**Background**

Builders of small dispensing and engraving machines need a ready-made axis that survives in dusty workshops. They ask for a bellows-covered linear stage in H-gantry form: a bridge that travels level along two parallel slides, over the work. Buyers add their own fixture, and later often a cross axis.

**Goals**

- Stroke 250 mm at 100 mm/s, with ramps of 1 m/s².
- Payload 20 kg, its centre of mass up to 50 mm in front of the bridge's fixture face.
- Full motor steps of 0.03 mm or finer.
- Work 200 mm wide and 60 mm high passes between the slides and under the bridge.
- Dust stays off guides and drive. The drive takes grease with the covers shut.
- Signals for home and both ends of travel; a broken wire reads as an end.
- A runaway at full speed does no damage.
- Guided ways to the bridge and along it for four cables of 4 mm.

**Constraints**

- At most 750 mm along the travel, 700 mm across and 280 mm high at every bridge position, without plugs; at most 20 kg.
- It bolts to a flat table with M6 screws, from above, or from below with the covers shut.
- The fixture has six M5 bolts, in two columns 60 mm apart and three rows 35 mm apart, and needs 18 mm of sideways setting.
- The buyer's cabinet has one stepper driver channel, 48 V and 3 A a phase, a 24 V supply and the emergency stop. Its cables end in female M12 plugs: A-coded with four pins for power, B-coded with five for signals.
- 200 a year, at a middle price. We are a slide maker with a milling shop and a sheet laser. The volume pays for no moulds or dies.

---

### What 20 kg at 100 mm/s asks of the drive

I allow 7.5 kg for the moving gantry, so 27.5 kg moves. At 1 m/s² that takes 28 N. A 16 mm screw of 5 mm lead and a small rotor add more: about 5 × 10⁻⁵ kg m² × (2π / 0.005 m)² acts like 80 kg, so 80 N. Wipers and bellows may drag 60 N, an estimate still to be tested. The need is about 170 N.

A stepper with 0.9 N m holding torque gives 0.9 × 2π × 0.9 / 0.005 = 1,020 N at standstill. At 1,200 rpm I count on a third, 340 N, twice the need. The 1,020 N is the load case for every piece in the thrust path.

### One driver channel, two slides

| Choice | Taken | Alternative | Why it loses |
|---|---|---|---|
| Driving two slides | Screw in one; the other follows through the bridge | Cross shaft to a second screw | At screw height, 30 mm, the shaft bars the way of 60 mm high work |
| Transmission | Ball screw, 5 mm lead: 0.025 mm a full step | 10 mm lead | 0.05 mm a step; the limit is 0.03 |
| | | Toothed belt, about 40 mm a turn | 0.2 mm a step |
| Carriage | Saddle on the ball blocks, carriage plate above | One thick plate | The bridge's screws enter from below, so the bridge must go on first, and its outer gussets then cover some of the block screws |

Driving one side racks the bridge. The moving mass pulls 28 N at 220 mm and the passive side's drag perhaps 30 N at 440 mm: 19 N m. The driven saddle's blocks stand 55 mm apart along the travel, so each takes 19 / (2 × 0.055) = 173 N sideways. They are rated at 10.8 kN. How far the passive side lags must be measured.

### Length comes from the folded bellows

The stroke needs 2 mm to each limit and 8 mm more to each bumper, 270 mm in all. Stopping from 100 mm/s takes 1 mm of delay and 5 mm of ramp, so 8 mm is enough. The carriage is 110 mm long. The tightest bellows keep 56 mm for 18 pleats. At the driven slide's motor end 84 mm holds bumper, bearing support and coupling. The sum is a 520 mm base. Both bases have this length; the passive one stands 28 mm further from the motor.

The screw runs between two 15 mm rails, 83 mm apart, which keeps the covers 69 mm high. The driven cover is 12 mm wider on its inner side, for the sensors. In each slide two 6 mm rods carry the pleats' stiffeners and hold the skirts 2 mm off the table.

### Keeping the bridge upright and square

The bridge is a 572 × 88 × 15 mm plate on edge. With 200 N at the middle of a 440 mm span it sags less than 0.01 mm, even at the slotted section. The overhung payload tips it with 200 N × 50 mm = 10 N m. Four gussets behind it take this; if the two inner ones carried it alone, their rear foot screws would each see about 100 N. The inner gussets stand on ears of the carriage plates, which leave 224 mm between them.

Two 5 mm dowels, 112 mm apart, pass through each carriage plate into saddle and bridge. A shoulder under each saddle bears on two ball blocks, so the bridge takes its squareness from the rails.

### The thrust path

Two angular contact bearings at the motor end take thrust both ways; the far bearing floats. The nut sits in its housing with 0.25 mm clearance all round and centres itself on the screw before its flange is tightened. Thrust acts 22 mm above the support's foot and loads the worst of four M5 bolts with about 610 N. A stall against the far bumpers pushes the floating support 39 mm above its foot and loads its worst bolt with about 1,090 N.

| Link | Sees | Rated |
|---|---|---|
| Coupling | 0.9 N m | 7.5 N m |
| Ball screw | 1,020 N | 13.5 kN |

The axis is level, so the motor needs no brake.

### Pieces and how 200 a year are made

| Pieces | Material | Process and what it asks |
|---|---|---|
| Bases, saddles, carriage plates, bridge, gussets, chain tab | Aluminium 6061 | Milled; rail shoulders cut with the seats, pocket corners rounded for the cutter |
| Nut housing, supports, bearing cover, motor plate, end and stop blocks | Aluminium 6061 | Milled; the round seats bored |
| End plates, side plates | Aluminium 6061 | Laser-cut; end plates then drilled and tapped |
| Tray, chain strap, sensor flag | Stainless 304 | Laser-cut and bent |
| Bellows frames, tow bracket | Steel DC01 | Laser-cut, the bracket bent; powder-coated |
| Guide rods | Stainless 304 | Straight rod cut to length |
| Chain support | Aluminium 6063 | Sawn from 40 × 10 bar |
| Bearing spacer | Steel C45 | Turned |
| Cable clamp | Acetal | Milled and drilled |
| Junction board | FR4 | Etched and soldered |

Rails, blocks, screw, bearings, coupling, motor, bellows, chains, sensors and connectors are bought.

### Cables that do not move

The motor and three slotted photo sensors sit on the fixed side; only a sheet flag travels. No live cable of ours flexes. The limit sensors conduct while lit, so a limit's broken wire reads as that limit. The home sensor conducts while dark: one of the limits' type would report home at a broken wire, but with this one homing runs on to a limit. A small board under the cover takes 24 V from the M12 inlet in the motor plate, shares it out and returns the signals. The motor has its own M12 connector.

For the buyer's cables, one drag chain runs from the motor plate to the driven carriage's flank. A second starts in a tray on the bridge. Its far end would lie loose on its own lower run until a cross axis holds it, so a sheet strap screws it to the tray's rear wall until then. Their radii, 45 and 30 mm, suit a 4 mm cable rated for bending at 7.5 diameters.

### Assembly and service

1. Fit rails and blocks to the bases.
2. Build the screw with nut housing, supports and bearings on the bench; lower it in and bolt it down.
3. Fit sensors, board, stop blocks and saddles.
4. Fit the end plates, guide rods, motor plate and motor.
5. Build bridge, gussets and carriage plates aside and lower them on their dowels.
6. Fit bellows, side plates, tray and chains, the upper chain with its strap.
7. On the table, run the bridge along to set the passive base parallel, then bolt that down.

The nut is greased from a nipple that stands through the driven side plate.

### Check against the brief

| Target | Verdict |
|---|---|
| 250 mm stroke | Met |
| 20 kg, 100 mm/s, 1 m/s² | 340 N against 170 N by calculation; drag and motor curve to be tested |
| 50 mm overhang | Met, about 100 N a screw; an M4 of class 8.8 has a proof load of about 5 kN |
| Step 0.03 mm | Met, 0.025 mm |
| Work 200 × 60 mm | Met, 224 × 70 mm |
| 750 × 700 × 280 mm | Met, about 652 × 621 × 249 mm |
| 20 kg | Estimated at 17 kg; to be weighed |
| Dust | To be tested; 2 mm stays open under the skirts, and needs a brush strip if dust gets in |
| Greasing the drive, covers shut | Met, the nipple stands 8 mm out of the side plate |
| Signals | Met for both ends, missed for home: its broken wire doesn't read as an end, and homing runs on to a limit. The buyer has yet to say whether that will do, and whether the cabinet's home input can work the other way round from its limit inputs; if not, one limit must serve as home too |
| Runaway | To be tested: at stall, two 8 mm bumpers share 1,020 N, about 10 MPa. How far this and the impact's 0.5 J squash them must be worked out first: the passive slide's bumpers touch after 2 mm, and the tightest bellows, with two 2 mm frames in their folds, leave 56 − 4 − 45 = 7 mm. If it is too much, the bumpers must be wider |
| Cable ways | Missed in part: cables hang free from the carriage's flank up to the tab on the bridge. A sheet duct must lead the cables from the tow bracket to the tab, clear of the grease nipple. Its path has to be worked out: the cables leave the chain sloping 20° down, and at 30 mm radius they need 30 × (1 + sin 20°) = 40 mm to turn upright, but the nipple stands 29 mm from the chain's end |
| Table bolts, fixture, plugs | Met; each base has eight M6 holes from above and eight M6 threads from below, and the slots allow 21.5 mm |
| One driver channel | Met, 2.8 A |
| 200 a year without moulds or dies | Met |
| Middle price | Not costed; bought parts and shop hours have to be priced before release |

I accept some weak spots. The motor runs open loop, so lost steps show only at the next homing. The rail blocks' nipples and the board lie under the bellows. The bellows' screws sit in the first fold and need an angled key. At the far end the lower chain rolls about 70 mm past the end plate, where nothing may stand; the part that touches the table ends short of the passive base's end, so the table need be no longer for it.

To the buyer: the model below still lacks the cable duct. You asked for what it provides, so I won't release the stage until it is in.

design.py (build123d, millimetres) builds the pieces and their assembly, and ends with product, the parts list, where each made piece names the folder of its shop programs. Its other words: bodies: what moves as one, the first standing still; joins: how the copies of a body hold; joints: a tree, each at 0 in the pose drawn; flexible: thin and springy; stops: copies that meet at the end of a range; loops: pins that close a linkage; couples: gears, screws, belts and cables; cables: drawn only; order: each copy with the way it comes from, and how far; show: about six seconds of the product at work; stands: false if it is held, hung or bolted down; mounted: what a wall, door or bench holds; slings: cloth or cord fast to two bodies; in_place: wound, tied or threaded where it sits; carries: the load of its use; yearly: how many are made in a year; spec: the ratings, loads, sizes and flows of such a product; drives: what moves each axis; tools: tool points with their payload; unit: two parts of one bought reducer or screw; tolerances: datums, sizes and fits that matter, by piece. Part 1 of 3:

FILE: design.py
"""Bellows-covered H gantry stage: a ball screw slide and a passive slide carry one plate bridge.

X runs along the slides toward the motor, Y toward the driven slide; the origin is on the table, under the bridge, which stands just short of mid stroke.
"""
import math
from typing import NamedTuple

from build123d import *


UP, DOWN, FORE, AFT, FAR, NEAR = (0, 0, 1), (0, 0, -1), (1, 0, 0), (-1, 0, 0), (0, 1, 0), (0, -1, 0)
LEAD_IN = 0.5  # chamfer at bores and spigots
KEY_PLAY = 0.2  # between a block and the channel or pocket that locates it

# Metric screws
PITCH = {3: 0.5, 4: 0.7, 5: 0.8, 6: 1, 16: 1.5}  # M16 is the fine thread of the sockets
CLEARANCE = {3: 3.4, 4: 4.5, 5: 5.5, 6: 6.6}
COUNTERBORE = {4: 7.5, 5: 9, 6: 11}
CAP_HEAD = {3: (5.5, 2.5), 4: (7, 3), 5: (8.5, 4), 6: (10, 5)}  # ISO 4762: diameter, key
BUTTON_HEAD = {3: (5.7, 1.65, 2), 4: (7.6, 2.2, 2.5)}  # ISO 7380: diameter, height, key
SUNK_HEAD = {3: (6.72, 2), 5: (11.2, 3), 6: (13.44, 4)}  # ISO 10642: diameter, key
CLINCH_NUT = {3: (6.3, 1.5, 4.2), 4: (7.9, 2, 5.4)}  # diameter, height, shank
CLINCH_SHANK_L = 0.9
TAP_RUN_OUT = 2  # pitches of drilled hole under a blind thread
REAM_STOCK, REAM_RUN_OUT = 0.2, 1  # a dowel hole is drilled so much smaller, and deeper
DOWEL_SLIP = 0.03  # a dowel is pressed into one piece and slips into the others
DOWEL_POSITION, LONG_DOWEL_POSITION = 0.02, 0.06  # the zone that holds a dowel hole's axis: on a plate, and over the bridge's length
DRILL_POINT = 0.3  # its height, in diameters


class Holes(NamedTuple):
    """Like holes in one face. The size is the screw's, or the diameter of a drilled or reamed hole."""
    kind: str  # tapped, clear, counterbored, countersunk, drilled, flat-bottomed or reamed
    size: float
    out: tuple
    mouths: list
    depth: float
    blind: bool = False
    sink: float = 0  # depth of a counterbore


class Chain(NamedTuple):
    """A drag chain and its two end brackets."""
    pitch: float
    width: float
    height: float
    wall: float
    pin: float
    bar: float  # length of a cross bar
    floor: float  # thickness of bars and bracket floors
    reach: float  # from a bracket's pivot to its screws
    end: float  # from there to its end
    tip: float  # height of a bracket's wall at its end
    screw: int
    screw_pitch: float


def both(v):
    return (-v, v)


def rectangle(x0, x1, y0, y1, r=0):
    return [(x0, y0, r), (x1, y0, r), (x1, y1, r), (x0, y1, r)]


# Layout
SPAN = 440
DRIVEN_Y, PASSIVE_Y = SPAN / 2, -SPAN / 2
SLIDES = (DRIVEN_Y, PASSIVE_Y)
AXIS_Z = 30
STROKE, MID_STROKE = 250, 10  # centred between the two bellows that close first, each to 56, or 2.8 a pleat between its frames
LIMIT_MARGIN = 2  # from each end of the stroke to its limit
OVERRUN = 8  # from a limit to its bumper: at 100 mm/s, 10 ms of delay take 1 and the ramp of 1 m/s2 takes 5
STROKE_ENDS, LIMITS, TRAVEL = [[MID_STROKE + x for x in both(STROKE // 2 + beyond)] for beyond in (0, LIMIT_MARGIN, LIMIT_MARGIN + OVERRUN)]
COVER_W, COVER_H = 132, 69
SENSOR_ROOM = 12  # the driven cover is wider on its inner side
DRIVEN_COVER_W = COVER_W + SENSOR_ROOM
DRIVEN_COVER_Y = DRIVEN_Y - SENSOR_ROOM / 2
SKIRT_Z = 2  # lower edge of bellows and side plates
SHEET_T, SHEET_R = 1.5, 1.5

# Bases
BASE_L, BASE_W = 520, 98  # width
FLOOR_Z, SEAT_Z, RIB_Z, CHANNEL_W = 8, 15, 17, 60  # section
DRIVEN_X0, PASSIVE_X0 = -236, -264
DRIVEN_X1, PASSIVE_X1 = DRIVEN_X0 + BASE_L, PASSIVE_X0 + BASE_L
TABLE_BOLTS = [(x, y) for x in (*both(180), *both(60)) for y in both(21)]  # M6
TABLE_THREAD_X = (*both(210), *both(70))  # M6 from below, so that the stage is bolted down with its covers shut
SETTING_HOLE = 7  # the passive base shifts under its bolts until it is parallel

# Profile rail 15 with ball blocks of the 55 long pattern, two close together on each rail
RAIL_L, RAIL_W, RAIL_H, RAIL_WAIST, RAIL_Y = 420, 15, 15, 11, 41.5
RAIL_PITCH, RAIL_SINK, RAIL_PLAY = 60, 5.3, 0.05
RAIL_SCREW_X = [RAIL_PITCH * (k + 0.5) - RAIL_L / 2 for k in range(RAIL_L // RAIL_PITCH)]
SHOULDER_Y = RAIL_Y - RAIL_W / 2
BLOCK_L, BLOCK_STEEL_L, BLOCK_W, BLOCK_H, BLOCK_GAP, BLOCK_SQUARE = 55, 39, 34, 28, 4.6, 26
BLOCK_X = BLOCK_L / 2
BLOCK_SCREWS = [(x, y) for x in both(BLOCK_SQUARE / 2) for y in both(BLOCK_SQUARE / 2)]
NIPPLE = [(0, 0), (0, 2.5), (2, 2.5), (2, 1.2), (3, 1.2), (3.5, 1.8), (5, 1.2), (5, 0)]
NIPPLE_DROP = 8.5  # under a block's top

# Carriages
CARRIAGE_L, CARRIAGE_T = 110, 10
SADDLE_Y0, SADDLE_Y1, SADDLE_T = -63, 65.5, 17
DATUM_Y, DATUM_H = RAIL_Y + BLOCK_W / 2, 3  # a shoulder under the saddle bears on two ball blocks' ground flanks
SADDLE_Z = SEAT_Z + BLOCK_H
CARRIAGE_Z = SADDLE_Z + SADDLE_T
CARRIAGE_SCREW_Y = 37.5
CARRIAGE_SCREWS = [(x, y) for x in both(30) for y in both(CARRIAGE_SCREW_Y)]
CARRIAGE_SPARES = [(x, y) for x in both(15) for y in both(CARRIAGE_SCREW_Y)]  # the slide's second pattern stays open
EAR_REACH, EAR_R = 108, 3.5  # the ear carries the inner gusset
SIDE_T, OUTER_SIDE_SCREW_X, INNER_SIDE_SCREW_X = 2, both(37.5), (-43, -21)
EAR_GAP = 0.5

# Bridge, gussets and tab
BRIDGE_L, BRIDGE_H, BRIDGE_T = SPAN + COVER_W, 88, 15
BRIDGE_Z = CARRIAGE_Z + CARRIAGE_T
TOP_Z = BRIDGE_Z + BRIDGE_H
SLOT_L, SLOT_W, SLOT_Y, SLOT_Z, SLOT_COLUMNS, SLOT_ROWS = 27, 5.5, -8, 45, 60, 35
SLOTS = [(SLOT_Y + y, SLOT_Z + k * SLOT_ROWS) for y in both(SLOT_COLUMNS / 2) for k in (-1, 0, 1)]
FIXTURE_TAPS = [(y, 12) for y in (*both(275), *both(109))]
BRIDGE_SCREW_Y, BRIDGE_DOWEL_Y = both(45), both(56)  # from each slide's middle
BRIDGE_DOWEL, DOWEL_DEPTH = (5, 22), 6.5  # through the carriage plate into bridge and saddle: they set the bridge square to the rails
GUSSET_L, GUSSET_T, GUSSET_TOP, GUSSET_KNEE = (CARRIAGE_L - BRIDGE_T) / 2, 10, 29, 20
GUSSET = [(0, 0), (GUSSET_L, 0), (GUSSET_L, GUSSET_KNEE), (GUSSET_TOP, BRIDGE_H), (0, BRIDGE_H)]
OUTER_GUSSET_Y, INNER_GUSSET_Y = (BRIDGE_L - GUSSET_T) / 2, DRIVEN_Y - EAR_REACH + GUSSET_T / 2
GUSSET_Y = (-OUTER_GUSSET_Y, -INNER_GUSSET_Y, INNER_GUSSET_Y, OUTER_GUSSET_Y)
GUSSET_SCREW_Z = (22, 52, 82)
GUSSET_FOOT_X = (7.5, 22.5)
TAB_L, TAB_W, TAB_T, TAB_X, TAB_SCREW_X, TAB_REACH = 54, 25, 8, 26, both(6.5), 33  # its two spare threads are for the buyer's cables

# End plates and bellows
END_T, MOTOR_PLATE_T = 5, 6
END_SCREWS, END_SCREW_Z = both(17.5), 15  # from inside
PLEATS, FOLD, BELLOWS_PROUD = 18, 14, 1
CLOTH, FLANGE_T = 1, 0.5  # cloth: its depth across a fold
FRAME_T, FRAME_INSET, FRAME_TOP_Z, FRAME_LOW_Z, FRAME_PLAY = 2, 6, CARRIAGE_Z + CARRIAGE_T / 2, 11, 0.3
# A stiffener in each pleat rides on two rods, which keep the skirts off the table and pass freely through grooves under the saddle
ROD_D, ROD_Y, ROD_Z, ROD_SEAT_D, ROD_SEAT_DEPTH, ROD_END_PLAY, ROD_WAY_W = 6, 46, 47, 6.1, 3.5, 0.5, 8
ROD_WAY_DEPTH = ROD_Z + ROD_WAY_W / 2 - SADDLE_Z
ROD_L = BASE_L + 2 * ROD_SEAT_DEPTH - ROD_END_PLAY
STIFFENER_T, STIFFENER_LUG, STIFFENER_PLAY = 0.5, 5, 0.5

# NEMA 23 stepper motor
MOTOR_X = DRIVEN_X1 + MOTOR_PLATE_T
MOTOR_W, MOTOR_FLAT, MOTOR_SQUARE, MOTOR_PILOT, MOTOR_PILOT_H = 57, 37, 47.14, 38.1, 1.6
MOTOR_FLANGE_T, MOTOR_FRONT_L, MOTOR_STACK_L, MOTOR_REAR_L = 5, 10, 25, 15
MOTOR_SEAM_Y, MOTOR_SEAM_W = 6.5, 1  # along the stack of laminations
MOTOR_L = MOTOR_FRONT_L + MOTOR_STACK_L + MOTOR_REAR_L
MOTOR_SHAFT, MOTOR_SHAFT_L, MOTOR_SHAFT_FLAT, MOTOR_FLAT_L, ROTOR_D = 8, 21, 0.5, 15, 35
MOTOR_SCREWS = [(y, z) for y in both(MOTOR_SQUARE / 2) for z in both(MOTOR_SQUARE / 2)]
PILOT_BORE = MOTOR_PILOT + 0.1
MOTOR_PLATE_SCREWS = [(y, SEAT_Z / 2) for y in both(39)]
MOTOR_DOWELS, MOTOR_DOWEL = [(y, FLOOR_Z / 2) for y in both(14)], (3, 12)

# Ball screw 16 x 5 with a DIN 69051 nut
SCREW_D, LEAD, THREAD_L = 16, 5, 415
JOURNAL_D, JOURNAL_L, LOCK_THREAD_L, SCREW_END_D, DRIVE_END_L, FAR_END_L = 12, 36, 14, 10, 15, 11
CLIP_GROOVE_D, CLIP_GROOVE_W, CLIP_T = 9.6, 1.1, 1  # DIN 471
NUT_D, NUT_BODY_L, NUT_FLANGE_D, NUT_FLANGE_T, NUT_FLATS, NUT_CIRCLE, NUT_X = 28, 40, 48, 10, 40, 38, 18
NUT_SCREWS = [(NUT_CIRCLE / 2 * math.cos(math.radians(a)), NUT_CIRCLE / 2 * math.sin(math.radians(a))) for a in (0, 45, 135, 180, 225, 315)]
NUT_OIL_HOLE, OIL_HOLE_GAP = 5, 0.5  # the flange's upper flat lies so far under the saddle
HOUSING_BORE = NUT_D + 0.5  # the nut centres itself on the screw before its flange is tightened
HOUSING_W, HOUSING_BELOW, HOUSING_ABOVE = 48, 20, NUT_FLATS / 2 + OIL_HOLE_GAP
HOUSING_SCREWS = [(x, y) for x in (-34, -21) for y in both(18)]  # from the nut's flange
POCKET = rectangle(NUT_X - 45, NUT_X + 21, *both((HOUSING_W + KEY_PLAY) / 2), 4.5)
POCKET_DEPTH = AXIS_Z + HOUSING_ABOVE - SADDLE_Z
KEY_WAY_W, KEY_WAY_DEPTH, KEY_WAY_Y = 6, 4, both(13.5)  # a hexagon key reaches the upper flange screws through these

# Grease goes from a DIN 71412 nipple on the driven carriage's outer flank through the saddle and an O-ring into the nut
GREASE_X, GREASE_Z, GREASE_THREAD, GREASE_THREAD_L, GREASE_DROP_D = NUT_X + NUT_FLANGE_T / 2, 12.5, 6, 5.5, 3
GREASE_NIPPLE_AF, GREASE_NIPPLE_HEX_H, GREASE_NIPPLE_BORE = 7, 3, 2.5
GREASE_NIPPLE_HEAD = [(0, 0), (3, 0), (2.45, 1.4), (2.45, 2.8), (3.25, 3.8), (3.25, 4.9), (1.6, 7.5), (0, 7.5)]
GREASE_RING_BORE, GREASE_RING_CORD, GREASE_RING_FITTED, GREASE_RING_SEAT = 6, 2, 1.6, 10.2
GREASE_OPENING = (GREASE_X, SADDLE_Z + GREASE_Z, 12)  # in the side plate, with room for a socket: x, z, diameter

# Screw supports, end blocks, stop blocks and bumpers
BUMPER_D, BUMPER_L, BUMPER_STUD_L, BUMPER_Y, BUMPER_Z = 8, 12, 5, both(5.5), 47
FLOATING_X, SUPPORT_X = [at + x for at, x in zip(TRAVEL, both(CARRIAGE_L / 2 + BUMPER_L))]  # their faces toward the carriage
STOP_LAG = 2  # the passive stops keep the blocks on their rails in handling; they lie further out, so that the drive never racks the bridge on them
STOP_X = (FLOATING_X - STOP_LAG, SUPPORT_X + STOP_LAG)
SUPPORT_W, SUPPORT_H, SUPPORT_FOOT_H, TOWER_W = CHANNEL_W - KEY_PLAY, 43, 22.5, 36
CENTRE_H = AXIS_Z - FLOOR_Z
SUPPORT_BOLT_Y = both(24.5)
SUPPORT_L, SUPPORT_BOLT_X = 22, (5.5, 16.5)
FIXED_LIP, FIXED_LIP_BORE = 4, 23
END_BLOCK_L, STOP_BLOCK_L = 15.5, 15
BEARING_W = 8
THRUST_BEARING = (JOURNAL_D, 17.1, 28)  # 7001: bore, inner ring, outside
FAR_BEARING = (SCREW_END_D, 15.1, 26)  # 6000
SHOULDER_X = SUPPORT_X + FIXED_LIP
BEARING_COVER_W, BEARING_COVER_T, BEARING_COVER_R = 34, 4, 3
BEARING_COVER = rectangle(*both(BEARING_COVER_W / 2), *both(BEARING_COVER_W / 2), BEARING_COVER_R)
COVER_GAP = 0.7  # the cover stands off its support, so that its spigot clamps the outer rings of the narrowest matched pair to ISO 492
BEARING_COVER_X = SUPPORT_X + SUPPORT_L + COVER_GAP
SPIGOT_D, SPIGOT_L = THRUST_BEARING[2] - 0.1, SUPPORT_L + COVER_GAP - FIXED_LIP - 2 * BEARING_W
BEARING_COVER_SCREWS = [(y, z) for y in both(13) for z in both(13)]
SPACER_D, SPACER_L, SPACER_BORE = 16, 7.5, 12.05
SEAL_D, SEAL_W = 22, 3
SPACER_X = SHOULDER_X + 2 * BEARING_W
LOCK_NUT_AF, LOCK_NUT_L, SET_SCREW_L = 19, 8, 3

# Jaw coupling 30 x 33
COUPLING_D, COUPLING_L, HUB_L, JAW_GAP, JAW_BORE, SPIDER_BORE = 30, 33, 11, 1.5, 16, 10.5
COUPLING_X = SHOULDER_X + JOURNAL_L + 0.5
CLAMP_X, CLAMP_Y, CLAMP_SEAT, SLIT_W = 5, 10, 4, 1

# Sensors, junction board and sockets
FLAG_L, FLAG_T, FLAG_BLADE, FLAG_SCREW_X = 32, 1, 8.5, both(5.5)
HOME_X = 120
SENSOR_X = (LIMITS[0] - FLAG_L / 2, HOME_X, LIMITS[1] + FLAG_L / 2)  # far limit, home, near limit
SENSOR_Z, SENSOR_SCREW_X = SEAT_Z / 2, both(7)
SENSOR_L, SENSOR_W, SENSOR_H, SENSOR_SLOT, SENSOR_THROAT = 6, 12, 13.4, 5, 7.5
SENSOR_FOOT = (21, 2, 7)
SENSOR_CABLE_D, SIGNAL_LEAD_D = 2.8, 1.3
CABLE_Z, CABLE_OVER_Z, CABLE_OUT, CABLE_STEP, CABLE_BEND = 12.5, 16, 2.2, 3, 8.5  # a cable rises to pass over a sensor
P_CLIP_D, P_CLIP_W, P_CLIP_T, P_CLIP_BEND, P_CLIP_GAP, P_CLIP_HOLE, P_CLIP_REACH, P_CLIP_END = 3, 10, 1.2, 1, 0.2, 4.4, 9.5, 14.5
CABLE_CLIP_X, CABLE_CLIP_Z = (-90, -30, 30, 90), 6
CABLE_CLAMP_X, CABLE_CLAMP_L, CABLE_CLAMP_Z, CABLE_CLAMP_SLOT = 195, 10, (1, 17), 2.3
BOARD_L, BOARD_W, BOARD_T, BOARD_X, BOARD_Y = 50, 26, 1.6, 242, -45
BOARD_SCREWS = [(x, -RAIL_Y - BOARD_Y) for x in both(21)]
BOARD_HOLE = 3.2
STANDOFF_H, STANDOFF_STUD_L, STANDOFF_AF = 8, 6, 5.5
BOARD_Z = SEAT_Z + STANDOFF_H
XH_PITCH, XH_W, XH_H, XH_PLUG_H = 2.5, 5.75, 7, 9.8  # JST XH
SENSOR_HEADERS, OUTPUT_HEADER = [(x, -8) for x in (-12, 0, 12)], (8, 8)
# M12 x 1 inlets to IEC 61076-2-101 with pins, so that the live cables end in shrouded contacts; coded A on the motor and B for the sensors
SOCKET_MATE, SOCKET_FACE, SOCKET_CORE, SOCKET_PIN, SOCKET_PIN_L, SOCKET_KEY, SOCKET_SQUARE = 12, 9, 8.4, 1, 6, 1.2, 3.54
SOCKET_THREAD, SOCKET_TAIL, SOCKET_CUP, SOCKET_FLANGE, SOCKET_FLANGE_T, SOCKET_NUT_AF, SOCKET_NUT_T = 16, 18, 4, 20, 3, 19, 3
SOCKET_THREAD_L = MOTOR_PLATE_T + SOCKET_NUT_T  # the sensors' inlet is screwed in from inside and locked by its nut
MOTOR_COLLAR, MOTOR_COLLAR_T, MOTOR_SOCKET_TAIL = 13, 1, 7
FOUR_PINS = [corner[:2] for corner in rectangle(*both(-SOCKET_SQUARE / 2), *both(-SOCKET_SQUARE / 2))]  # 1 to 4 anticlockwise on the mating face, with the key between 1 and 2
FIVE_PINS = FOUR_PINS + [(0, 0)]
SIGNAL_LEADS = [("grey", 5), ("black", 4), ("white", 2), ("blue", 3), ("brown", 1)]  # colour and inlet pin: far limit, home, near limit, 0 V, 24 V
CUP_X = MOTOR_X - SOCKET_TAIL - SOCKET_CUP
SENSOR_SOCKET = (-51, 33)  # leaves 15 for fingers between a plug's ring and the motor
MOTOR_SOCKET = (MOTOR_L - MOTOR_REAR_L / 2, MOTOR_W / 2 + MOTOR_COLLAR_T, -8)  # the motor's own, on its outer flank
LEAD_BEND = 5

# Drag chains. A heading is a link's angle from the run out of the fixed end. The upper chain's free end waits for a cross axis, strapped to its tray.
CHAIN_PLAY, CHAIN_BEND, CHAIN_SLACK = 0.3, 45, 1
LOWER_CHAIN = Chain(pitch=34, width=38, height=23, wall=6, pin=7, bar=15, floor=2.5, reach=25, end=9, tip=13, screw=4, screw_pitch=20)
UPPER_CHAIN = Chain(pitch=25, width=27, height=18, wall=3.5, pin=5, bar=12, floor=1.5, reach=18, end=8, tip=8, screw=3, screw_pitch=14)
BAR_SEAM, BAR_CATCH, BAR_CATCH_PITCH, LID_LAP = 0.4, 2, 6, (2, 1)
UPPER_HEADINGS = [0] * 10 + [10, 37, 72, 118, 166] + [197.5] * 7
# The lower chain falls from its fixed end to the table and rolls there; its upper run droops to its moving end beside the driven carriage
LOWER_LINKS, FALLING_LINKS, ROLLING_LINKS = 22, 6, range(12, 23)  # the links before the rolling ones never move
SETTLING_LINKS = (15, 19)
LOWER_CHAIN_X, LOWER_CHAIN_Y, UPPER_CHAIN_Y = 255, 311, 246
MOVING_END_X, MOVING_END_Z, DROOP = -46, 46, 20  # the pivot of the moving end, which swivels both ways, and its slope
TRAY_W, TRAY_H, TRAY_X, TRAY_Y0, TRAY_Y1 = 35, 18, 11.5, -134, 274
TRAY_SCREW_Y = (-112, -97)
# The strap is a sheet angle between the upper chain's moving end and the tray's rear wall
STRAP_W, STRAP_L, STRAP_SCREW_Y, STRAP_SCREW_Z = 20, 27, (155, 165), 12
# A sheet angle on the driven carriage's outer flank tows the lower chain's moving end
TOW_W, TOW_T, TOW_R, TOW_CORNER, TOW_SCREW_X = 20, 2, 2, 2, (-17, -8)
TOW_Y0, TOW_Y1 = BRIDGE_L / 2 + SIDE_T - LOWER_CHAIN_Y, LOWER_CHAIN.width / 2
TOW_PLANE = Plane(Pos(MOVING_END_X, LOWER_CHAIN_Y, MOVING_END_Z) * Rot(0, DROOP, 0) * Pos(LOWER_CHAIN.reach, 0, LOWER_CHAIN.height / 2))
TOW_TOP = [(x, (BRIDGE_Z - TOW_PLANE.origin.Z) / math.cos(math.radians(DROOP)) + x * math.tan(math.radians(DROOP)), TOW_CORNER) for x in both(TOW_W / 2)]  # level with the carriage
# The fixed end is screwed to a short block on a toe of the motor plate
SHELF_L, SHELF_W, SHELF_Z, SHELF_Y = 20, 40, 10, LOWER_CHAIN_Y - DRIVEN_Y
SHELF_SCREWS = [(SHELF_Y + y, SHELF_Z / 2) for y in both(15.5)]
PASSIVE_BASE, DRIVEN_BASE = [rectangle(x, x + BASE_L, *both(BASE_W / 2)) for x in (PASSIVE_X0, DRIVEN_X0)]
PASSIVE_END = rectangle(*both(COVER_W / 2), 0, COVER_H)
DRIVEN_END = rectangle(COVER_W / 2 - DRIVEN_COVER_W, COVER_W / 2, 0, COVER_H)
MOTOR_END = [DRIVEN_END[0], (SHELF_Y + SHELF_W / 2, 0), (SHELF_Y + SHELF_W / 2, SHELF_Z), (COVER_W / 2, SHELF_Z, EAR_R), *DRIVEN_END[2:]]

# Holes, in each piece's own coordinates
RAIL_TAPS = Holes("tapped", 4, UP, [(x, y, SEAT_Z) for y in both(RAIL_Y) for x in RAIL_SCREW_X], 8, blind=True)
TABLE_HOLES = Holes("countersunk", 6, UP, [(x, y, FLOOR_Z) for x, y in TABLE_BOLTS], FLOOR_Z)
TABLE_TAPS = Holes("tapped", 6, DOWN, [(x, y, 0) for y in both(RAIL_Y) for x in sorted(TABLE_THREAD_X)], 10, blind=True)
DRIVEN_BOLT_X = [SUPPORT_X + x for x in SUPPORT_BOLT_X] + [FLOATING_X - x for x in SUPPORT_BOLT_X] + [DRIVEN_X0 + END_BLOCK_L / 2]
PASSIVE_BOLT_X = [PASSIVE_X1 - END_BLOCK_L / 2, STOP_X[1] + STOP_BLOCK_L / 2, STOP_X[0] - STOP_BLOCK_L / 2, PASSIVE_X0 + END_BLOCK_L / 2]
STANDOFF_TAPS = Holes("tapped", 3, UP, [(BOARD_X + x, BOARD_Y + y, SEAT_Z) for x, y in BOARD_SCREWS], 7.5, blind=True)
SENSOR_TAPS = Holes("tapped", 3, NEAR, [(x + dx, -BASE_W / 2, SENSOR_Z) for x in SENSOR_X for dx in SENSOR_SCREW_X], 7, blind=True)
CABLE_CLIP_TAPS = Holes("tapped", 4, NEAR, [(x, -BASE_W / 2, CABLE_CLIP_Z) for x in CABLE_CLIP_X], 7, blind=True)
CABLE_CLAMP_TAP = Holes("tapped", 3, NEAR, [(CABLE_CLAMP_X, -BASE_W / 2, CABLE_CLIP_Z)], 7, blind=True)
DRIVEN_BASE_HOLES = [
    RAIL_TAPS, TABLE_TAPS, TABLE_HOLES, STANDOFF_TAPS, SENSOR_TAPS, CABLE_CLIP_TAPS, CABLE_CLAMP_TAP,
    Holes("tapped", 5, UP, [(x, y, FLOOR_Z) for x in DRIVEN_BOLT_X for y in SUPPORT_BOLT_Y], FLOOR_Z),
    Holes("tapped", 5, FORE, [(DRIVEN_X1, y, z) for y, z in MOTOR_PLATE_SCREWS], 12, blind=True),
    Holes("reamed", MOTOR_DOWEL[0], FORE, [(DRIVEN_X1, y, z) for y, z in MOTOR_DOWELS], 7, blind=True),
]
PASSIVE_BASE_HOLES = [
    RAIL_TAPS, TABLE_TAPS, Holes("drilled", SETTING_HOLE, UP, TABLE_HOLES.mouths, FLOOR_Z),
    Holes("tapped", 5, UP, [(x, y, FLOOR_Z) for x in PASSIVE_BOLT_X for y in SUPPORT_BOLT_Y], FLOOR_Z),
]
RAIL_HOLES = Holes("counterbored", 4, UP, [(x, 0, RAIL_H) for x in RAIL_SCREW_X], RAIL_H, sink=RAIL_SINK)
BLOCK_TAPS = Holes("tapped", 4, UP, [(x, y, BLOCK_H) for x, y in BLOCK_SCREWS], 6, blind=True)

SADDLE_BLOCK_HOLES = Holes("counterbored", 4, UP, [(x + dx, y + dy, SADDLE_T) for y in both(RAIL_Y) for x in both(BLOCK_X) for dx, dy in BLOCK_SCREWS], SADDLE_T, sink=5.5)
SADDLE_HOUSING_HOLES = Holes("counterbored", 5, UP, [(NUT_X + x, y, SADDLE_T) for x, y in HOUSING_SCREWS], SADDLE_T - POCKET_DEPTH, sink=5.5)
FLAG_TAPS = Holes("tapped", 3, NEAR, [(x, SADDLE_Y0, SADDLE_T / 2) for x in FLAG_SCREW_X], 6, blind=True)
GREASE_TAP = Holes("tapped", GREASE_THREAD, FAR, [(GREASE_X, SADDLE_Y1, GREASE_Z)], 7.5, blind=True)
GREASE_WAY = [
    Holes("flat-bottomed", GREASE_RING_SEAT, DOWN, [(GREASE_X, 0, POCKET_DEPTH)], GREASE_RING_FITTED - OIL_HOLE_GAP),
    Holes("drilled", GREASE_DROP_D, DOWN, [(GREASE_X, 0, POCKET_DEPTH)], GREASE_Z - POCKET_DEPTH, blind=True),
    Holes("drilled", GREASE_THREAD - PITCH[GREASE_THREAD], FAR, GREASE_TAP.mouths, SADDLE_Y1 + GREASE_DROP_D, blind=True),
    GREASE_TAP,
]
SADDLE_HOLES = [
    SADDLE_BLOCK_HOLES, SADDLE_HOUSING_HOLES, FLAG_TAPS, *GREASE_WAY,
    Holes("tapped", 5, UP, [(x, y, SADDLE_T) for x, y in CARRIAGE_SCREWS + CARRIAGE_SPARES], 10, blind=True),
    Holes("reamed", BRIDGE_DOWEL[0] + DOWEL_SLIP, UP, [(0, y, SADDLE_T) for y in BRIDGE_DOWEL_Y], DOWEL_DEPTH, blind=True),
]

BRIDGE_GUSSET_HOLES = Holes("counterbored", 4, AFT, [(-BRIDGE_T / 2, y, z) for y in GUSSET_Y for z in GUSSET_SCREW_Z], BRIDGE_T, sink=5)
TRAY_TAPS = Holes("tapped", 3, UP, [(0, y, BRIDGE_H) for y in TRAY_SCREW_Y], 6, blind=True)
UPPER_CHAIN_SCREWS = [(TRAY_X + x, UPPER_CHAIN_Y + UPPER_CHAIN.reach) for x in both(UPPER_CHAIN.screw_pitch / 2)]  # into the bridge, into a clinch nut
BRIDGE_HOLES = [
    BRIDGE_GUSSET_HOLES, TRAY_TAPS,
    Holes("tapped", 3, UP, [(*UPPER_CHAIN_SCREWS[0], BRIDGE_H)], 6, blind=True),
    Holes("tapped", 3, AFT, [(-BRIDGE_T / 2, y, z) for y, z in FIXTURE_TAPS], 6, blind=True),
    Holes("tapped", 6, DOWN, [(0, y + dy, 0) for y in SLIDES for dy in BRIDGE_SCREW_Y], 15, blind=True),
    Holes("reamed", BRIDGE_DOWEL[0] + DOWEL_SLIP, DOWN, [(0, y + dy, 0) for y in SLIDES for dy in BRIDGE_DOWEL_Y], DOWEL_DEPTH, blind=True),
]
GUSSET_HOLES = [
    Holes("tapped", 4, AFT, [(0, 0, z) for z in GUSSET_SCREW_Z], 7.1, blind=True),
    Holes("tapped", 4, DOWN, [(x, 0, 0) for x in GUSSET_FOOT_X], 9, blind=True),
]
TAB_GUSSET_HOLES = GUSSET_HOLES + [Holes("tapped", 3, UP, [(TAB_X + x - BRIDGE_T / 2, 0, BRIDGE_H) for x in TAB_SCREW_X], 9, blind=True)]
TAB_SCREW_HOLES = Holes("countersunk", 3, UP, [(x, 0, TAB_T) for x in TAB_SCREW_X], TAB_T)
TAB_HOLES = [TAB_SCREW_HOLES, Holes("tapped", 4, UP, [(0, TAB_REACH + y, TAB_T) for y in both(LOWER_CHAIN.screw_pitch / 2)], TAB_T)]
TAB = rectangle(*both(TAB_W / 2), -GUSSET_T / 2, TAB_L - GUSSET_T / 2)
TRAY_STRAP_HOLES = Holes("drilled", CLINCH_NUT[3][2], AFT, [(TRAY_X + TRAY_W / 2 - SHEET_T, y, STRAP_SCREW_Z) for y in STRAP_SCREW_Y], SHEET_T)
TRAY_HOLES = [
    TRAY_STRAP_HOLES,
    Holes("clear", 3, UP, [(x, y, SHEET_T) for x, y in [(0, y) for y in TRAY_SCREW_Y] + UPPER_CHAIN_SCREWS[:1]], SHEET_T),
    Holes("drilled", CLINCH_NUT[3][2], UP, [(*UPPER_CHAIN_SCREWS[1], SHEET_T)], SHEET_T),
]
CHAIN_SUPPORT_HOLES = [
    Holes("tapped", LOWER_CHAIN.screw, UP, [(LOWER_CHAIN_X + LOWER_CHAIN.reach, SHELF_Y + y, SHELF_Z) for y in both(LOWER_CHAIN.screw_pitch / 2)], SHELF_Z),
    Holes("tapped", 3, FORE, [(DRIVEN_X1, y, z) for y, z in SHELF_SCREWS], 8, blind=True),
]
TOW_TAPS = Holes("tapped", 3, FAR, [(x, COVER_W / 2, CARRIAGE_T / 2) for x in TOW_SCREW_X], 7.5, blind=True)
TOW_SCREW_HOLES = Holes("clear", 3, FAR, [tuple(TOW_PLANE.to_local_coords(Vector(x, LOWER_CHAIN_Y + TOW_Y0 + TOW_T, FRAME_TOP_Z))) for x in TOW_SCREW_X], TOW_T)
TOW_NUT_HOLES = Holes("drilled", CLINCH_NUT[LOWER_CHAIN.screw][2], UP, [(0, y, TOW_T) for y in both(LOWER_CHAIN.screw_pitch / 2)], TOW_T)
FLAG_H = CARRIAGE_Z - 4 - SENSOR_Z + FLAG_T / 2
FLAG_HOLES = Holes("clear", 3, NEAR, [(x, -FLAG_T, SADDLE_Z + SADDLE_T / 2 - SENSOR_Z + FLAG_T / 2) for x in FLAG_SCREW_X], FLAG_T)
CABLE_CLAMP_HOLE = Holes("countersunk", 3, NEAR, [(0, -SENSOR_W, CABLE_CLIP_Z)], SENSOR_W)
CABLE_SLOT_Y, CABLE_SLOT_Z = -CABLE_OUT - 2.5 * CABLE_STEP, [CABLE_Z + z for z in both(CABLE_CLAMP_SLOT / 2)]
CABLE_CLAMP = [(-SENSOR_W, CABLE_CLAMP_Z[0], 1), (0, CABLE_CLAMP_Z[0]), (0, CABLE_SLOT_Z[0]), *[(CABLE_SLOT_Y, z) for z in CABLE_SLOT_Z],
               (0, CABLE_SLOT_Z[1]), (0, CABLE_CLAMP_Z[1]), (-SENSOR_W, CABLE_CLAMP_Z[1], 1)]

NUT_HOLES = Holes("clear", 5, FORE, [(NUT_FLANGE_T, y, z) for y, z in NUT_SCREWS], NUT_FLANGE_T)
HOUSING_HOLES = [
    Holes("tapped", 5, FORE, [(0, y, z) for y, z in NUT_SCREWS], 12, blind=True),
    Holes("tapped", 5, UP, [(x, y, HOUSING_ABOVE) for x, y in HOUSING_SCREWS], 10, blind=True),
]
BUMPER_TAPS = Holes("tapped", 3, AFT, [(0, y, BUMPER_Z - FLOOR_Z) for y in BUMPER_Y], 6, blind=True)
SUPPORT_BOLT_HOLES = Holes("clear", 5, UP, [(x, y, SUPPORT_FOOT_H) for x in SUPPORT_BOLT_X for y in SUPPORT_BOLT_Y], SUPPORT_FOOT_H)
FLOATING_HOLES = [SUPPORT_BOLT_HOLES, BUMPER_TAPS]
FIXED_HOLES = FLOATING_HOLES + [Holes("tapped", 3, FORE, [(SUPPORT_L, y, CENTRE_H + z) for y, z in BEARING_COVER_SCREWS], 7, blind=True)]
STOP_BLOCK_BOLT_HOLES = Holes("clear", 5, UP, [(STOP_BLOCK_L / 2, y, SUPPORT_FOOT_H) for y in SUPPORT_BOLT_Y], SUPPORT_FOOT_H)
STOP_BLOCK_HOLES = [STOP_BLOCK_BOLT_HOLES, BUMPER_TAPS]
END_BLOCK_BOLT_HOLES = Holes("clear", 5, UP, [(END_BLOCK_L / 2, y, SUPPORT_FOOT_H) for y in SUPPORT_BOLT_Y], SUPPORT_FOOT_H)
END_BLOCK_PLATE_HOLES = Holes("clear", 4, AFT, [(0, y, END_SCREW_Z - FLOOR_Z) for y in END_SCREWS], END_BLOCK_L)
END_BLOCK_HOLES = [END_BLOCK_BOLT_HOLES, END_BLOCK_PLATE_HOLES]
BEARING_COVER_HOLES = Holes("clear", 3, FORE, [(BEARING_COVER_T, y, z) for y, z in BEARING_COVER_SCREWS], BEARING_COVER_T)


def frame_screws(width):
    """Y and Z of a bellows frame's screws: three along its top, then one in each leg."""
    y = width / 2 - FRAME_INSET
    return [(-y, FRAME_TOP_Z), (0, FRAME_TOP_Z), (y, FRAME_TOP_Z), (-y, FRAME_LOW_Z), (y, FRAME_LOW_Z)]


def bellows_holes(width, thickness, inward):
    """The bellows' threads and the rods' seats in an end plate's inner face; Y counts from the slide's middle."""
    x = thickness if inward == FORE else 0
    return [Holes("tapped", 3, inward, [(x, y + (COVER_W - width) / 2, z) for y, z in frame_screws(width)], thickness),
            Holes("flat-bottomed", ROD_SEAT_D, inward, [(x, y, ROD_Z) for y in both(ROD_Y)], ROD_SEAT_DEPTH)]


MOTOR_TOE_HOLES = Holes("countersunk", 3, FORE, [(MOTOR_PLATE_T, y, z) for y, z in SHELF_SCREWS], MOTOR_PLATE_T)
PASSIVE_END_HOLES = [*bellows_holes(COVER_W, END_T, AFT), Holes("tapped", 4, AFT, [(0, y, END_SCREW_Z) for y in END_SCREWS], END_T)]
DRIVEN_END_HOLES = [*bellows_holes(DRIVEN_COVER_W, END_T, FORE), Holes("tapped", 4, FORE, [(END_T, y, END_SCREW_Z) for y in END_SCREWS], END_T)]
MOTOR_TAPS = Holes("tapped", 4, FORE, [(MOTOR_PLATE_T, y, AXIS_Z + z) for y, z in MOTOR_SCREWS], MOTOR_PLATE_T)  # NEMA 23
MOTOR_PLATE_SCREW_HOLES = Holes("countersunk", 5, FORE, [(MOTOR_PLATE_T, y, z) for y, z in MOTOR_PLATE_SCREWS], MOTOR_PLATE_T)
MOTOR_PLATE_HOLES = [
    MOTOR_TAPS, MOTOR_PLATE_SCREW_HOLES, MOTOR_TOE_HOLES, *bellows_holes(DRIVEN_COVER_W, MOTOR_PLATE_T, AFT),
    Holes("reamed", MOTOR_DOWEL[0] + DOWEL_SLIP, FORE, [(MOTOR_PLATE_T, y, z) for y, z in MOTOR_DOWELS], MOTOR_PLATE_T),
    Holes("tapped", SOCKET_THREAD, FORE, [(MOTOR_PLATE_T, *SENSOR_SOCKET)], MOTOR_PLATE_T),
]


def carriage_outline(width, outward):
    """A carriage plate seen from above; outward is the sign of Y away from the other slide."""
    x, outer, inner = CARRIAGE_L / 2, COVER_W / 2, COVER_W / 2 - width
    corners = [(-x, outer, 0), (-x, inner, 0), (-BRIDGE_T / 2, inner, EAR_R), (-BRIDGE_T / 2, -EAR_REACH, 0), (x, -EAR_REACH, 0), (x, outer, 0)]
    return [(u, outward * v, r) for u, v, r in corners][::outward]


def carriage_holes(width, outward):
    middle, edge_z = outward * (COVER_W - width) / 2, CARRIAGE_T / 2
    gussets = [outward * (y - DRIVEN_Y) for y in (OUTER_GUSSET_Y, INNER_GUSSET_Y)]
    return {
        "saddle": Holes("counterbored", 5, UP, [(x, y, CARRIAGE_T) for x, y in CARRIAGE_SCREWS], CARRIAGE_T, sink=5.5),
        "spare": Holes("counterbored", 5, UP, [(x, y, CARRIAGE_T) for x, y in CARRIAGE_SPARES], CARRIAGE_T, sink=5.5),
        "bridge": Holes("counterbored", 6, DOWN, [(0, y, 0) for y in BRIDGE_SCREW_Y], CARRIAGE_T, sink=6.5),
        "gusset": Holes("counterbored", 4, DOWN, [(BRIDGE_T / 2 + x, y, 0) for y in gussets for x in GUSSET_FOOT_X], CARRIAGE_T, sink=5),
        "dowel": Holes("reamed", BRIDGE_DOWEL[0], UP, [(0, y, CARRIAGE_T) for y in BRIDGE_DOWEL_Y], CARRIAGE_T),
        "outer": Holes("tapped", 3, (0, outward, 0), [(x, middle + outward * width / 2, edge_z) for x in OUTER_SIDE_SCREW_X], 7.5, blind=True),
        "inner": Holes("tapped", 3, (0, -outward, 0), [(x, middle - outward * width / 2, edge_z) for x in INNER_SIDE_SCREW_X], 7.5, blind=True),
        "fore": Holes("tapped", 3, FORE, [(CARRIAGE_L / 2, middle + y, edge_z) for y, _ in frame_screws(width)[:3]], 6, blind=True),
        "aft": Holes("tapped", 3, AFT, [(-CARRIAGE_L / 2, middle + y, edge_z) for y, _ in frame_screws(width)[:3]], 6, blind=True),
    }


DRIVEN_CARRIAGE, DRIVEN_CARRIAGE_HOLES = carriage_outline(DRIVEN_COVER_W, 1), {**carriage_holes(DRIVEN_COVER_W, 1), "tow": TOW_TAPS}
PASSIVE_CARRIAGE, PASSIVE_CARRIAGE_HOLES = carriage_outline(COVER_W, -1), carriage_holes(COVER_W, -1)


def frame_outline(width, play=FRAME_PLAY):
    """The U of a bellows flange, or of the frame that clamps it."""
    outer, inner, under = width / 2, width / 2 + BELLOWS_PROUD - FOLD + play, COVER_H - FOLD + play
    return [(-outer, SKIRT_Z), (-inner, SKIRT_Z), (-inner, under), (inner, under), (inner, SKIRT_Z), (outer, SKIRT_Z), (outer, COVER_H, 1), (-outer, COVER_H, 1)]


OUTER_SIDE = rectangle(*both(CARRIAGE_L / 2), SKIRT_Z, BRIDGE_Z, 1)
NOTCH_X, NOTCH_Z = -BRIDGE_T / 2 - EAR_R - EAR_GAP, CARRIAGE_Z - EAR_GAP
LAP_X = CARRIAGE_L / 2 + FLANGE_T + FRAME_T  # the inner plate's free end lies on the leg of the bellows frame
INNER_SIDE = OUTER_SIDE[:1] + [(LAP_X, SKIRT_Z, 1), (LAP_X, NOTCH_Z, 1), (NOTCH_X, NOTCH_Z, 1), (NOTCH_X, BRIDGE_Z, 1)] + OUTER_SIDE[3:]


# Sketches and features that many pieces share

def outline(corners, plane=Plane.XY):
    """A closed sketch through corners (u, v) or (u, v, radius)."""
    with BuildSketch(plane) as sketch:
        with BuildLine():
            Polyline(*[c[:2] for c in corners], close=True)
        make_face()
        for u, v, r in [c for c in corners if len(c) > 2 and c[2]]:
            fillet(sketch.vertices().sort_by_distance((u, v, 0))[0], r)
    return sketch.sketch


def disc(d, plane, at=(0, 0)):
    with BuildSketch(plane) as sketch:
        with Locations(at):
            Circle(d / 2)
    return sketch.sketch


def hexagon(across_flats, plane):
    with BuildSketch(plane) as sketch:
        RegularPolygon(across_flats / 2, 6, major_radius=False)
    return sketch.sketch


def seats(holes, lift=0):
    """Where the screws of these holes bear, Z pointing out; lift is the thickness that they clamp."""
    return [Location(Plane(Vector(at) + Vector(holes.out) * (lift - holes.sink), z_dir=holes.out)) for at in holes.mouths]


def hole_section(holes):
    """Half of a hole's section, as radius and height from its mouth."""
    size, depth = holes.size, holes.depth
    if holes.kind == "counterbored":
        wall = [(COUNTERBORE[size] / 2, 0), (COUNTERBORE[size] / 2, -holes.sink), (CLEARANCE[size] / 2, -holes.sink), (CLEARANCE[size] / 2, -depth)]
    elif holes.kind == "countersunk":
        wall = [(SUNK_HEAD[size][0] / 2, 0), (CLEARANCE[size] / 2, (CLEARANCE[size] - SUNK_HEAD[size][0]) / 2), (CLEARANCE[size] / 2, -depth)]
    else:
        r = (CLEARANCE[size] if holes.kind == "clear" else size) / 2
        wall = [(r, 0), (r, -depth)]
    if holes.kind == "tapped" and holes.blind:
        core = (size - PITCH[size]) / 2
        wall += [(core, -depth), (core, -depth - TAP_RUN_OUT * PITCH[size])]
    if holes.kind == "reamed" and holes.blind:
        wall += [((size - REAM_STOCK) / 2, z) for z in (-depth, -depth - REAM_RUN_OUT)]
    point = DRILL_POINT * size if holes.kind == "drilled" and holes.blind else 0
    return [(0, 0), *wall, (0, wall[-1][1] - point)]


def drill(*patterns):
    """Cuts hole patterns into the part that is being built."""
    for holes in patterns:
        hole = revolve(outline(hole_section(holes), Plane.XZ), Axis.Z, mode=Mode.PRIVATE)
        with Locations(*seats(holes, holes.sink)):
            add(hole, mode=Mode.SUBTRACT)


def bore(section, z=0):
    """Cuts a bore along X at height z into the part that is being built; the section is a list of x and radius."""
    revolve(outline([(section[0][0], 0), *section, (section[-1][0], 0)], Plane.XY.offset(z)), Axis((0, 0, z), FORE), mode=Mode.SUBTRACT)


def led_in(x0, x1, d):
    """Section of a bore with its lead-in at x1."""
    return [(x0, d / 2), (x1 - math.copysign(LEAD_IN, x1 - x0), d / 2), (x1, d / 2 + LEAD_IN)]


# Slides

def base(corners, holes):
    with BuildPart() as part:
        extrude(outline(corners), RIB_Z, dir=UP)
        channel = rectangle(*both(CHANNEL_W / 2), FLOOR_Z, RIB_Z)
        rail_seats = [rectangle(y0, y1, SEAT_Z, RIB_Z) for y0, y1 in ((-BASE_W / 2, -SHOULDER_Y), (SHOULDER_Y, BASE_W / 2))]
        for section in (channel, *rail_seats):
            extrude(outline(section, Plane.YZ), BASE_L, both=True, mode=Mode.SUBTRACT)
        drill(*holes)
    return part.part


def make_driven_base():
    return base(DRIVEN_BASE, DRIVEN_BASE_HOLES)


def make_passive_base():
    return base(PASSIVE_BASE, PASSIVE_BASE_HOLES)


def end_plate(corners, holes):
    with BuildPart() as part:
        extrude(outline(corners, Plane.YZ), END_T, dir=FORE)
        drill(*holes)
    return part.part


def make_driven_end_plate():
    return end_plate(DRIVEN_END, DRIVEN_END_HOLES)


def make_passive_end_plate():
    return end_plate(PASSIVE_END, PASSIVE_END_HOLES)


def make_motor_plate():
    with BuildPart() as part:
        extrude(outline(MOTOR_END, Plane.YZ), MOTOR_PLATE_T, dir=FORE)
        bore(led_in(0, MOTOR_PLATE_T, PILOT_BORE), AXIS_Z)
        drill(*MOTOR_PLATE_HOLES)
    return part.part


def make_end_block():
    with BuildPart() as part:
        Box(END_BLOCK_L, SUPPORT_W, SUPPORT_FOOT_H, align=(Align.MIN, Align.CENTER, Align.MIN))
        drill(*END_BLOCK_HOLES)
    return part.part


def make_stop_block():
    with BuildPart() as part:
        extrude(support_section(), STOP_BLOCK_L, dir=FORE)
        drill(*STOP_BLOCK_HOLES)
    return part.part


def rail_section(play):
    w, waist, h = RAIL_W / 2 + play, RAIL_WAIST / 2 + play, RAIL_H
    half = [(w, 0), (w, 0.45 * h), (waist, 0.58 * h), (waist, 0.68 * h), (w, 0.8 * h), (w, 0.95 * h + play), (w - 0.05 * h, h + play)]
    return outline(half + [(-y, z) for y, z in reversed(half)], Plane.YZ)


def make_rail():
    with BuildPart() as part:
        extrude(rail_section(0), RAIL_L / 2, both=True)
        drill(RAIL_HOLES)
    return part.part


def make_ball_block():
    with BuildPart() as part:
        extrude(outline(rectangle(*both(BLOCK_W / 2), BLOCK_GAP, BLOCK_H, 0.5), Plane.YZ), BLOCK_STEEL_L / 2, both=True)
        extrude(outline(rectangle(*both(BLOCK_W / 2 - 0.5), BLOCK_GAP, BLOCK_H - 1, 1.5), Plane.YZ), BLOCK_L / 2, both=True)  # end caps and wipers
        extrude(rail_section(RAIL_PLAY), BLOCK_L / 2, both=True, mode=Mode.SUBTRACT)
        nipple = (BLOCK_L / 2, 0, BLOCK_H - NIPPLE_DROP)
        revolve(outline(NIPPLE, Plane(nipple)), Axis(nipple, FORE))
        drill(BLOCK_TAPS)
    return part.part


def make_saddle():
    with BuildPart() as part:
        extrude(outline(rectangle(*both(CARRIAGE_L / 2), SADDLE_Y0, SADDLE_Y1)), SADDLE_T, dir=UP)
        extrude(outline(rectangle(*both(CARRIAGE_L / 2), DATUM_Y, SADDLE_Y1)), DATUM_H, dir=DOWN)
        chamfer(part.edges().group_by(Axis.Z)[0].sort_by(Axis.Y)[0], LEAD_IN)
        extrude(outline(POCKET), POCKET_DEPTH, dir=UP, mode=Mode.SUBTRACT)
        with Locations(*[(NUT_X, y, 0) for y in KEY_WAY_Y]):
            Box(CARRIAGE_L / 2, KEY_WAY_W, KEY_WAY_DEPTH, align=(Align.MIN, Align.CENTER, Align.MIN), mode=Mode.SUBTRACT)
        with Locations(*[(0, y, 0) for y in both(ROD_Y)]):
            Box(CARRIAGE_L, ROD_WAY_W, ROD_WAY_DEPTH, align=(Align.CENTER, Align.CENTER, Align.MIN), mode=Mode.SUBTRACT)
        drill(*SADDLE_HOLES)
    return part.part


# Drive

def support_section():
    half = [(SUPPORT_W / 2, 0), (SUPPORT_W / 2, SUPPORT_FOOT_H), (TOWER_W / 2, SUPPORT_FOOT_H), (TOWER_W / 2, SUPPORT_H)]
    return outline(half + [(-y, z) for y, z in reversed(half)], Plane.YZ)


def make_fixed_support():
    with BuildPart() as part:
        extrude(support_section(), SUPPORT_L, dir=FORE)
        bore([(0, FIXED_LIP_BORE / 2), (FIXED_LIP, FIXED_LIP_BORE / 2), *led_in(FIXED_LIP, SUPPORT_L, THRUST_BEARING[2])], CENTRE_H)
        drill(*FIXED_HOLES)
    return part.part


def make_floating_support():
    with BuildPart() as part:
        extrude(support_section(), SUPPORT_L, dir=FORE)
        bore(led_in(SUPPORT_L, 0, FAR_BEARING[2]), CENTRE_H)
        drill(*FLOATING_HOLES)
    return part.part


def make_bearing_cover():
    with BuildPart() as part:
        extrude(outline(BEARING_COVER, Plane.YZ), BEARING_COVER_T, dir=FORE)
        extrude(disc(SPIGOT_D, Plane.YZ), -SPIGOT_L)
        chamfer(part.edges().group_by(Axis.X)[0], LEAD_IN)
        bore(led_in(BEARING_COVER_T, -SPIGOT_L, SEAL_D))
        drill(BEARING_COVER_HOLES)
    return part.part


def make_bearing_spacer():
    with BuildPart() as part:
        with BuildSketch():
            Circle(SPACER_D / 2)
            Circle(SPACER_BORE / 2, mode=Mode.SUBTRACT)
        extrude(amount=SPACER_L)
        chamfer(part.edges().group_by(Axis.Z)[-1].sort_by(SortBy.RADIUS)[-1], LEAD_IN)  # this end passes the seal's lip
    return part.part


def make_nut_housing():
    with BuildPart() as part:
        extrude(outline(rectangle(*both(HOUSING_W / 2), -HOUSING_BELOW, HOUSING_ABOVE), Plane.YZ), NUT_BODY_L, dir=AFT)
        bore(led_in(-NUT_BODY_L, 0, HOUSING_BORE))
        drill(*HOUSING_HOLES)
    return part.part

def make_ball_screw():
    """Its origin is the shoulder that bears on the thrust bearings."""
    with BuildPart() as part:
        extrude(disc(SCREW_END_D, Plane.YZ.offset(-THREAD_L - FAR_END_L)), FAR_END_L + THREAD_L + JOURNAL_L + DRIVE_END_L)
        chamfer(part.edges().filter_by(GeomType.CIRCLE), LEAD_IN)
        extrude(disc(JOURNAL_D, Plane.YZ), JOURNAL_L)
        extrude(disc(SCREW_D, Plane.YZ), -THREAD_L)
        groove = -THREAD_L - BEARING_W
        revolve(outline(rectangle(groove - CLIP_GROOVE_W, groove, CLIP_GROOVE_D / 2, SCREW_D / 2)), Axis.X, mode=Mode.SUBTRACT)
    return part.part


def make_ball_nut():
    with BuildPart() as part:
        with BuildSketch(Plane.YZ):
            Circle(NUT_FLANGE_D / 2)
            Rectangle(NUT_FLANGE_D, NUT_FLATS, mode=Mode.INTERSECT)
        extrude(amount=NUT_FLANGE_T)
        extrude(disc(NUT_D, Plane.YZ), -NUT_BODY_L)
        chamfer(part.edges().group_by(Axis.X)[0], LEAD_IN)
        extrude(disc(NUT_OIL_HOLE, Plane.XY.offset(NUT_FLATS / 2), (NUT_FLANGE_T / 2, 0)), -NUT_OIL_HOLE, mode=Mode.SUBTRACT)
        bore([(-NUT_BODY_L, SCREW_D / 2), (NUT_FLANGE_T, SCREW_D / 2)])
        drill(NUT_HOLES)
    return part.part


def make_inner_ring(bearing):
    with BuildPart() as part:
        revolve(outline(rectangle(bearing[0] / 2, bearing[1] / 2, 0, BEARING_W), Plane.XZ), Axis.Z)
    return part.part


def make_outer_ring(bearing):
    """With its balls and seals."""
    with BuildPart() as part:
        revolve(outline(rectangle(bearing[1] / 2 + 0.05, bearing[2] / 2, 0, BEARING_W), Plane.XZ), Axis.Z)
        chamfer(part.edges().filter_by(GeomType.CIRCLE).group_by(SortBy.RADIUS)[-1], 0.3)
    return part.part


def make_shaft_seal():
    with BuildPart() as part:
        revolve(outline(rectangle(0, SEAL_W, SPACER_D / 2, SEAL_D / 2)), Axis.X)
        revolve(outline(rectangle(0, SEAL_W - 1, SPACER_D / 2 + 0.8, SEAL_D / 2 - 1)), Axis.X, mode=Mode.SUBTRACT)  # behind the lip
    return part.part


def make_lock_nut():
    with BuildPart() as part:
        extrude(outline(rectangle(*both(LOCK_NUT_AF / 2), *both(LOCK_NUT_AF / 2), 4), Plane.YZ), LOCK_NUT_L, dir=FORE)
        bore([(0, JOURNAL_D / 2), (LOCK_NUT_L, JOURNAL_D / 2)])
        extrude(disc(3, Plane.XY, (LOCK_NUT_L / 2, 0)), LOCK_NUT_AF / 2, mode=Mode.SUBTRACT)
    return part.part


def make_circlip():
    r = CLIP_GROOVE_D / 2
    with BuildPart() as part:
        with BuildSketch():
            with Locations((0, 0.35)):
                Circle(r + 1.45)
            with Locations(*[(x, -r - 1.2) for x in both(2.7)]):
                Circle(1.7)
                Circle(0.75, mode=Mode.SUBTRACT)  # for the pliers
            Circle(r, mode=Mode.SUBTRACT)
            Rectangle(2.4, 2 * r, align=(Align.CENTER, Align.MAX), mode=Mode.SUBTRACT)
        extrude(amount=CLIP_T)
    return part.part


def jaws(plane, angles):
    """Sectors of 45 degrees, in which the coupling's jaws lie."""
    with BuildSketch(plane) as sketch:
        for angle in angles:
            Polygon((0, 0), *[(COUPLING_D, v) for v in both(COUPLING_D * math.tan(math.pi / 8))], align=None, rotation=angle)
        Circle(COUPLING_D / 2, mode=Mode.INTERSECT)
        Circle(JAW_BORE / 2, mode=Mode.SUBTRACT)
    return sketch.sketch


def make_coupling_hub(shaft):
    with BuildPart() as part:
        extrude(disc(COUPLING_D, Plane.YZ), HUB_L)
        extrude(jaws(Plane.YZ.offset(HUB_L), both(90)), COUPLING_L - 2 * HUB_L - JAW_GAP)
        bore(led_in(HUB_L, 0, shaft))
        Box(HUB_L, COUPLING_D, SLIT_W, align=(Align.MIN, Align.MIN, Align.CENTER), mode=Mode.SUBTRACT)
        extrude(disc(3, Plane.XY, (CLAMP_X, CLAMP_Y)), -COUPLING_D, mode=Mode.SUBTRACT)
        extrude(disc(CLEARANCE[3], Plane.XY, (CLAMP_X, CLAMP_Y)), CLAMP_SEAT, mode=Mode.SUBTRACT)
        extrude(disc(6, Plane.XY.offset(CLAMP_SEAT), (CLAMP_X, CLAMP_Y)), COUPLING_D, mode=Mode.SUBTRACT)
    return part.part


def make_coupling_spider():
    plane, length = Plane.YZ.offset(HUB_L + JAW_GAP), COUPLING_L - 2 * (HUB_L + JAW_GAP)
    with BuildPart() as part:
        with BuildSketch(plane):
            Circle(COUPLING_D / 2 - 0.2)
            Circle(SPIDER_BORE / 2, mode=Mode.SUBTRACT)
        extrude(amount=length)
        extrude(jaws(plane, (0, 90, 180, 270)), length, mode=Mode.SUBTRACT)
    return part.part


def motor_section(x):
    """A square whose corners are hollowed for the flange screws."""
    side, flat = MOTOR_W / 2, MOTOR_FLAT / 2
    quarter = [(side, flat, 2.5), (flat + 0.5, flat + 0.5, 5), (flat, side, 2.5)]
    return outline([(c * y - s * z, s * y + c * z, r) for c, s in ((1, 0), (0, 1), (-1, 0), (0, -1)) for y, z, r in quarter], Plane.YZ.offset(x))


def make_motor_front_cap():
    with BuildPart() as part:
        extrude(outline(rectangle(*both(MOTOR_W / 2), *both(MOTOR_W / 2), 4), Plane.YZ), MOTOR_FLANGE_T, dir=FORE)
        extrude(motor_section(0), MOTOR_FRONT_L, dir=FORE)
        extrude(disc(MOTOR_PILOT, Plane.YZ), -MOTOR_PILOT_H)
        bore([(-MOTOR_PILOT_H, MOTOR_SHAFT / 2 + 0.03), (MOTOR_FRONT_L, MOTOR_SHAFT / 2 + 0.03)])
        drill(Holes("drilled", 5.1, FORE, [(MOTOR_FLANGE_T, y, z) for y, z in MOTOR_SCREWS], MOTOR_FLANGE_T))
    return part.part


def make_motor_stator():
    with BuildPart() as part:
        extrude(motor_section(MOTOR_FRONT_L), MOTOR_STACK_L, dir=FORE)
        extrude(disc(ROTOR_D + 0.4, Plane.YZ), MOTOR_L, mode=Mode.SUBTRACT)
        extrude(disc(MOTOR_SEAM_W, Plane.YZ, (MOTOR_SEAM_Y, MOTOR_W / 2)), MOTOR_L, mode=Mode.SUBTRACT)
    return part.part


def make_motor_rear_cap():
    with BuildPart() as part:
        extrude(motor_section(MOTOR_L), MOTOR_REAR_L, dir=AFT)
        chamfer(part.edges().group_by(Axis.X)[-1], 0.8)
        extrude(disc(MOTOR_SHAFT + 0.06, Plane.YZ), MOTOR_L - 5, mode=Mode.SUBTRACT)
        extrude(disc(SOCKET_MATE, Plane(MOTOR_SOCKET, z_dir=FAR)), -MOTOR_SOCKET_TAIL, mode=Mode.SUBTRACT)
    return part.part


def make_motor_rotor():
    with BuildPart() as part:
        extrude(disc(MOTOR_SHAFT, Plane.YZ.offset(-MOTOR_SHAFT_L)), MOTOR_SHAFT_L + MOTOR_L - 6)
        chamfer(part.edges().filter_by(GeomType.CIRCLE), LEAD_IN)
        extrude(disc(ROTOR_D, Plane.YZ.offset(MOTOR_FRONT_L + 0.5)), MOTOR_STACK_L - 1)
        with Locations((-MOTOR_SHAFT_L, 0, MOTOR_SHAFT / 2 - MOTOR_SHAFT_FLAT)):
            Box(MOTOR_FLAT_L, MOTOR_SHAFT, MOTOR_SHAFT, align=(Align.MIN, Align.CENTER, Align.MIN), mode=Mode.SUBTRACT)
    return part.part


def make_grease_nipple():
    with BuildPart() as part:
        extrude(disc(GREASE_THREAD, Plane.XY), -GREASE_THREAD_L)
        chamfer(part.edges().group_by(Axis.Z)[0], 0.6 * PITCH[GREASE_THREAD])
        extrude(hexagon(GREASE_NIPPLE_AF, Plane.XY.rotated((0, 0, 30))), GREASE_NIPPLE_HEX_H)
        revolve(outline([(r, GREASE_NIPPLE_HEX_H + z) for r, z in GREASE_NIPPLE_HEAD], Plane.XZ), Axis.Z)
        extrude(disc(GREASE_NIPPLE_BORE, Plane.XY.offset(-GREASE_THREAD_L)), GREASE_THREAD_L + GREASE_NIPPLE_HEX_H, mode=Mode.SUBTRACT)
        with Locations((0, 0, GREASE_NIPPLE_HEX_H + GREASE_NIPPLE_HEAD[-1][1])):
            Cylinder(1, 1, mode=Mode.SUBTRACT)
            Sphere(0.9, align=(Align.CENTER, Align.CENTER, Align.MAX))  # the ball that closes it
    return part.part
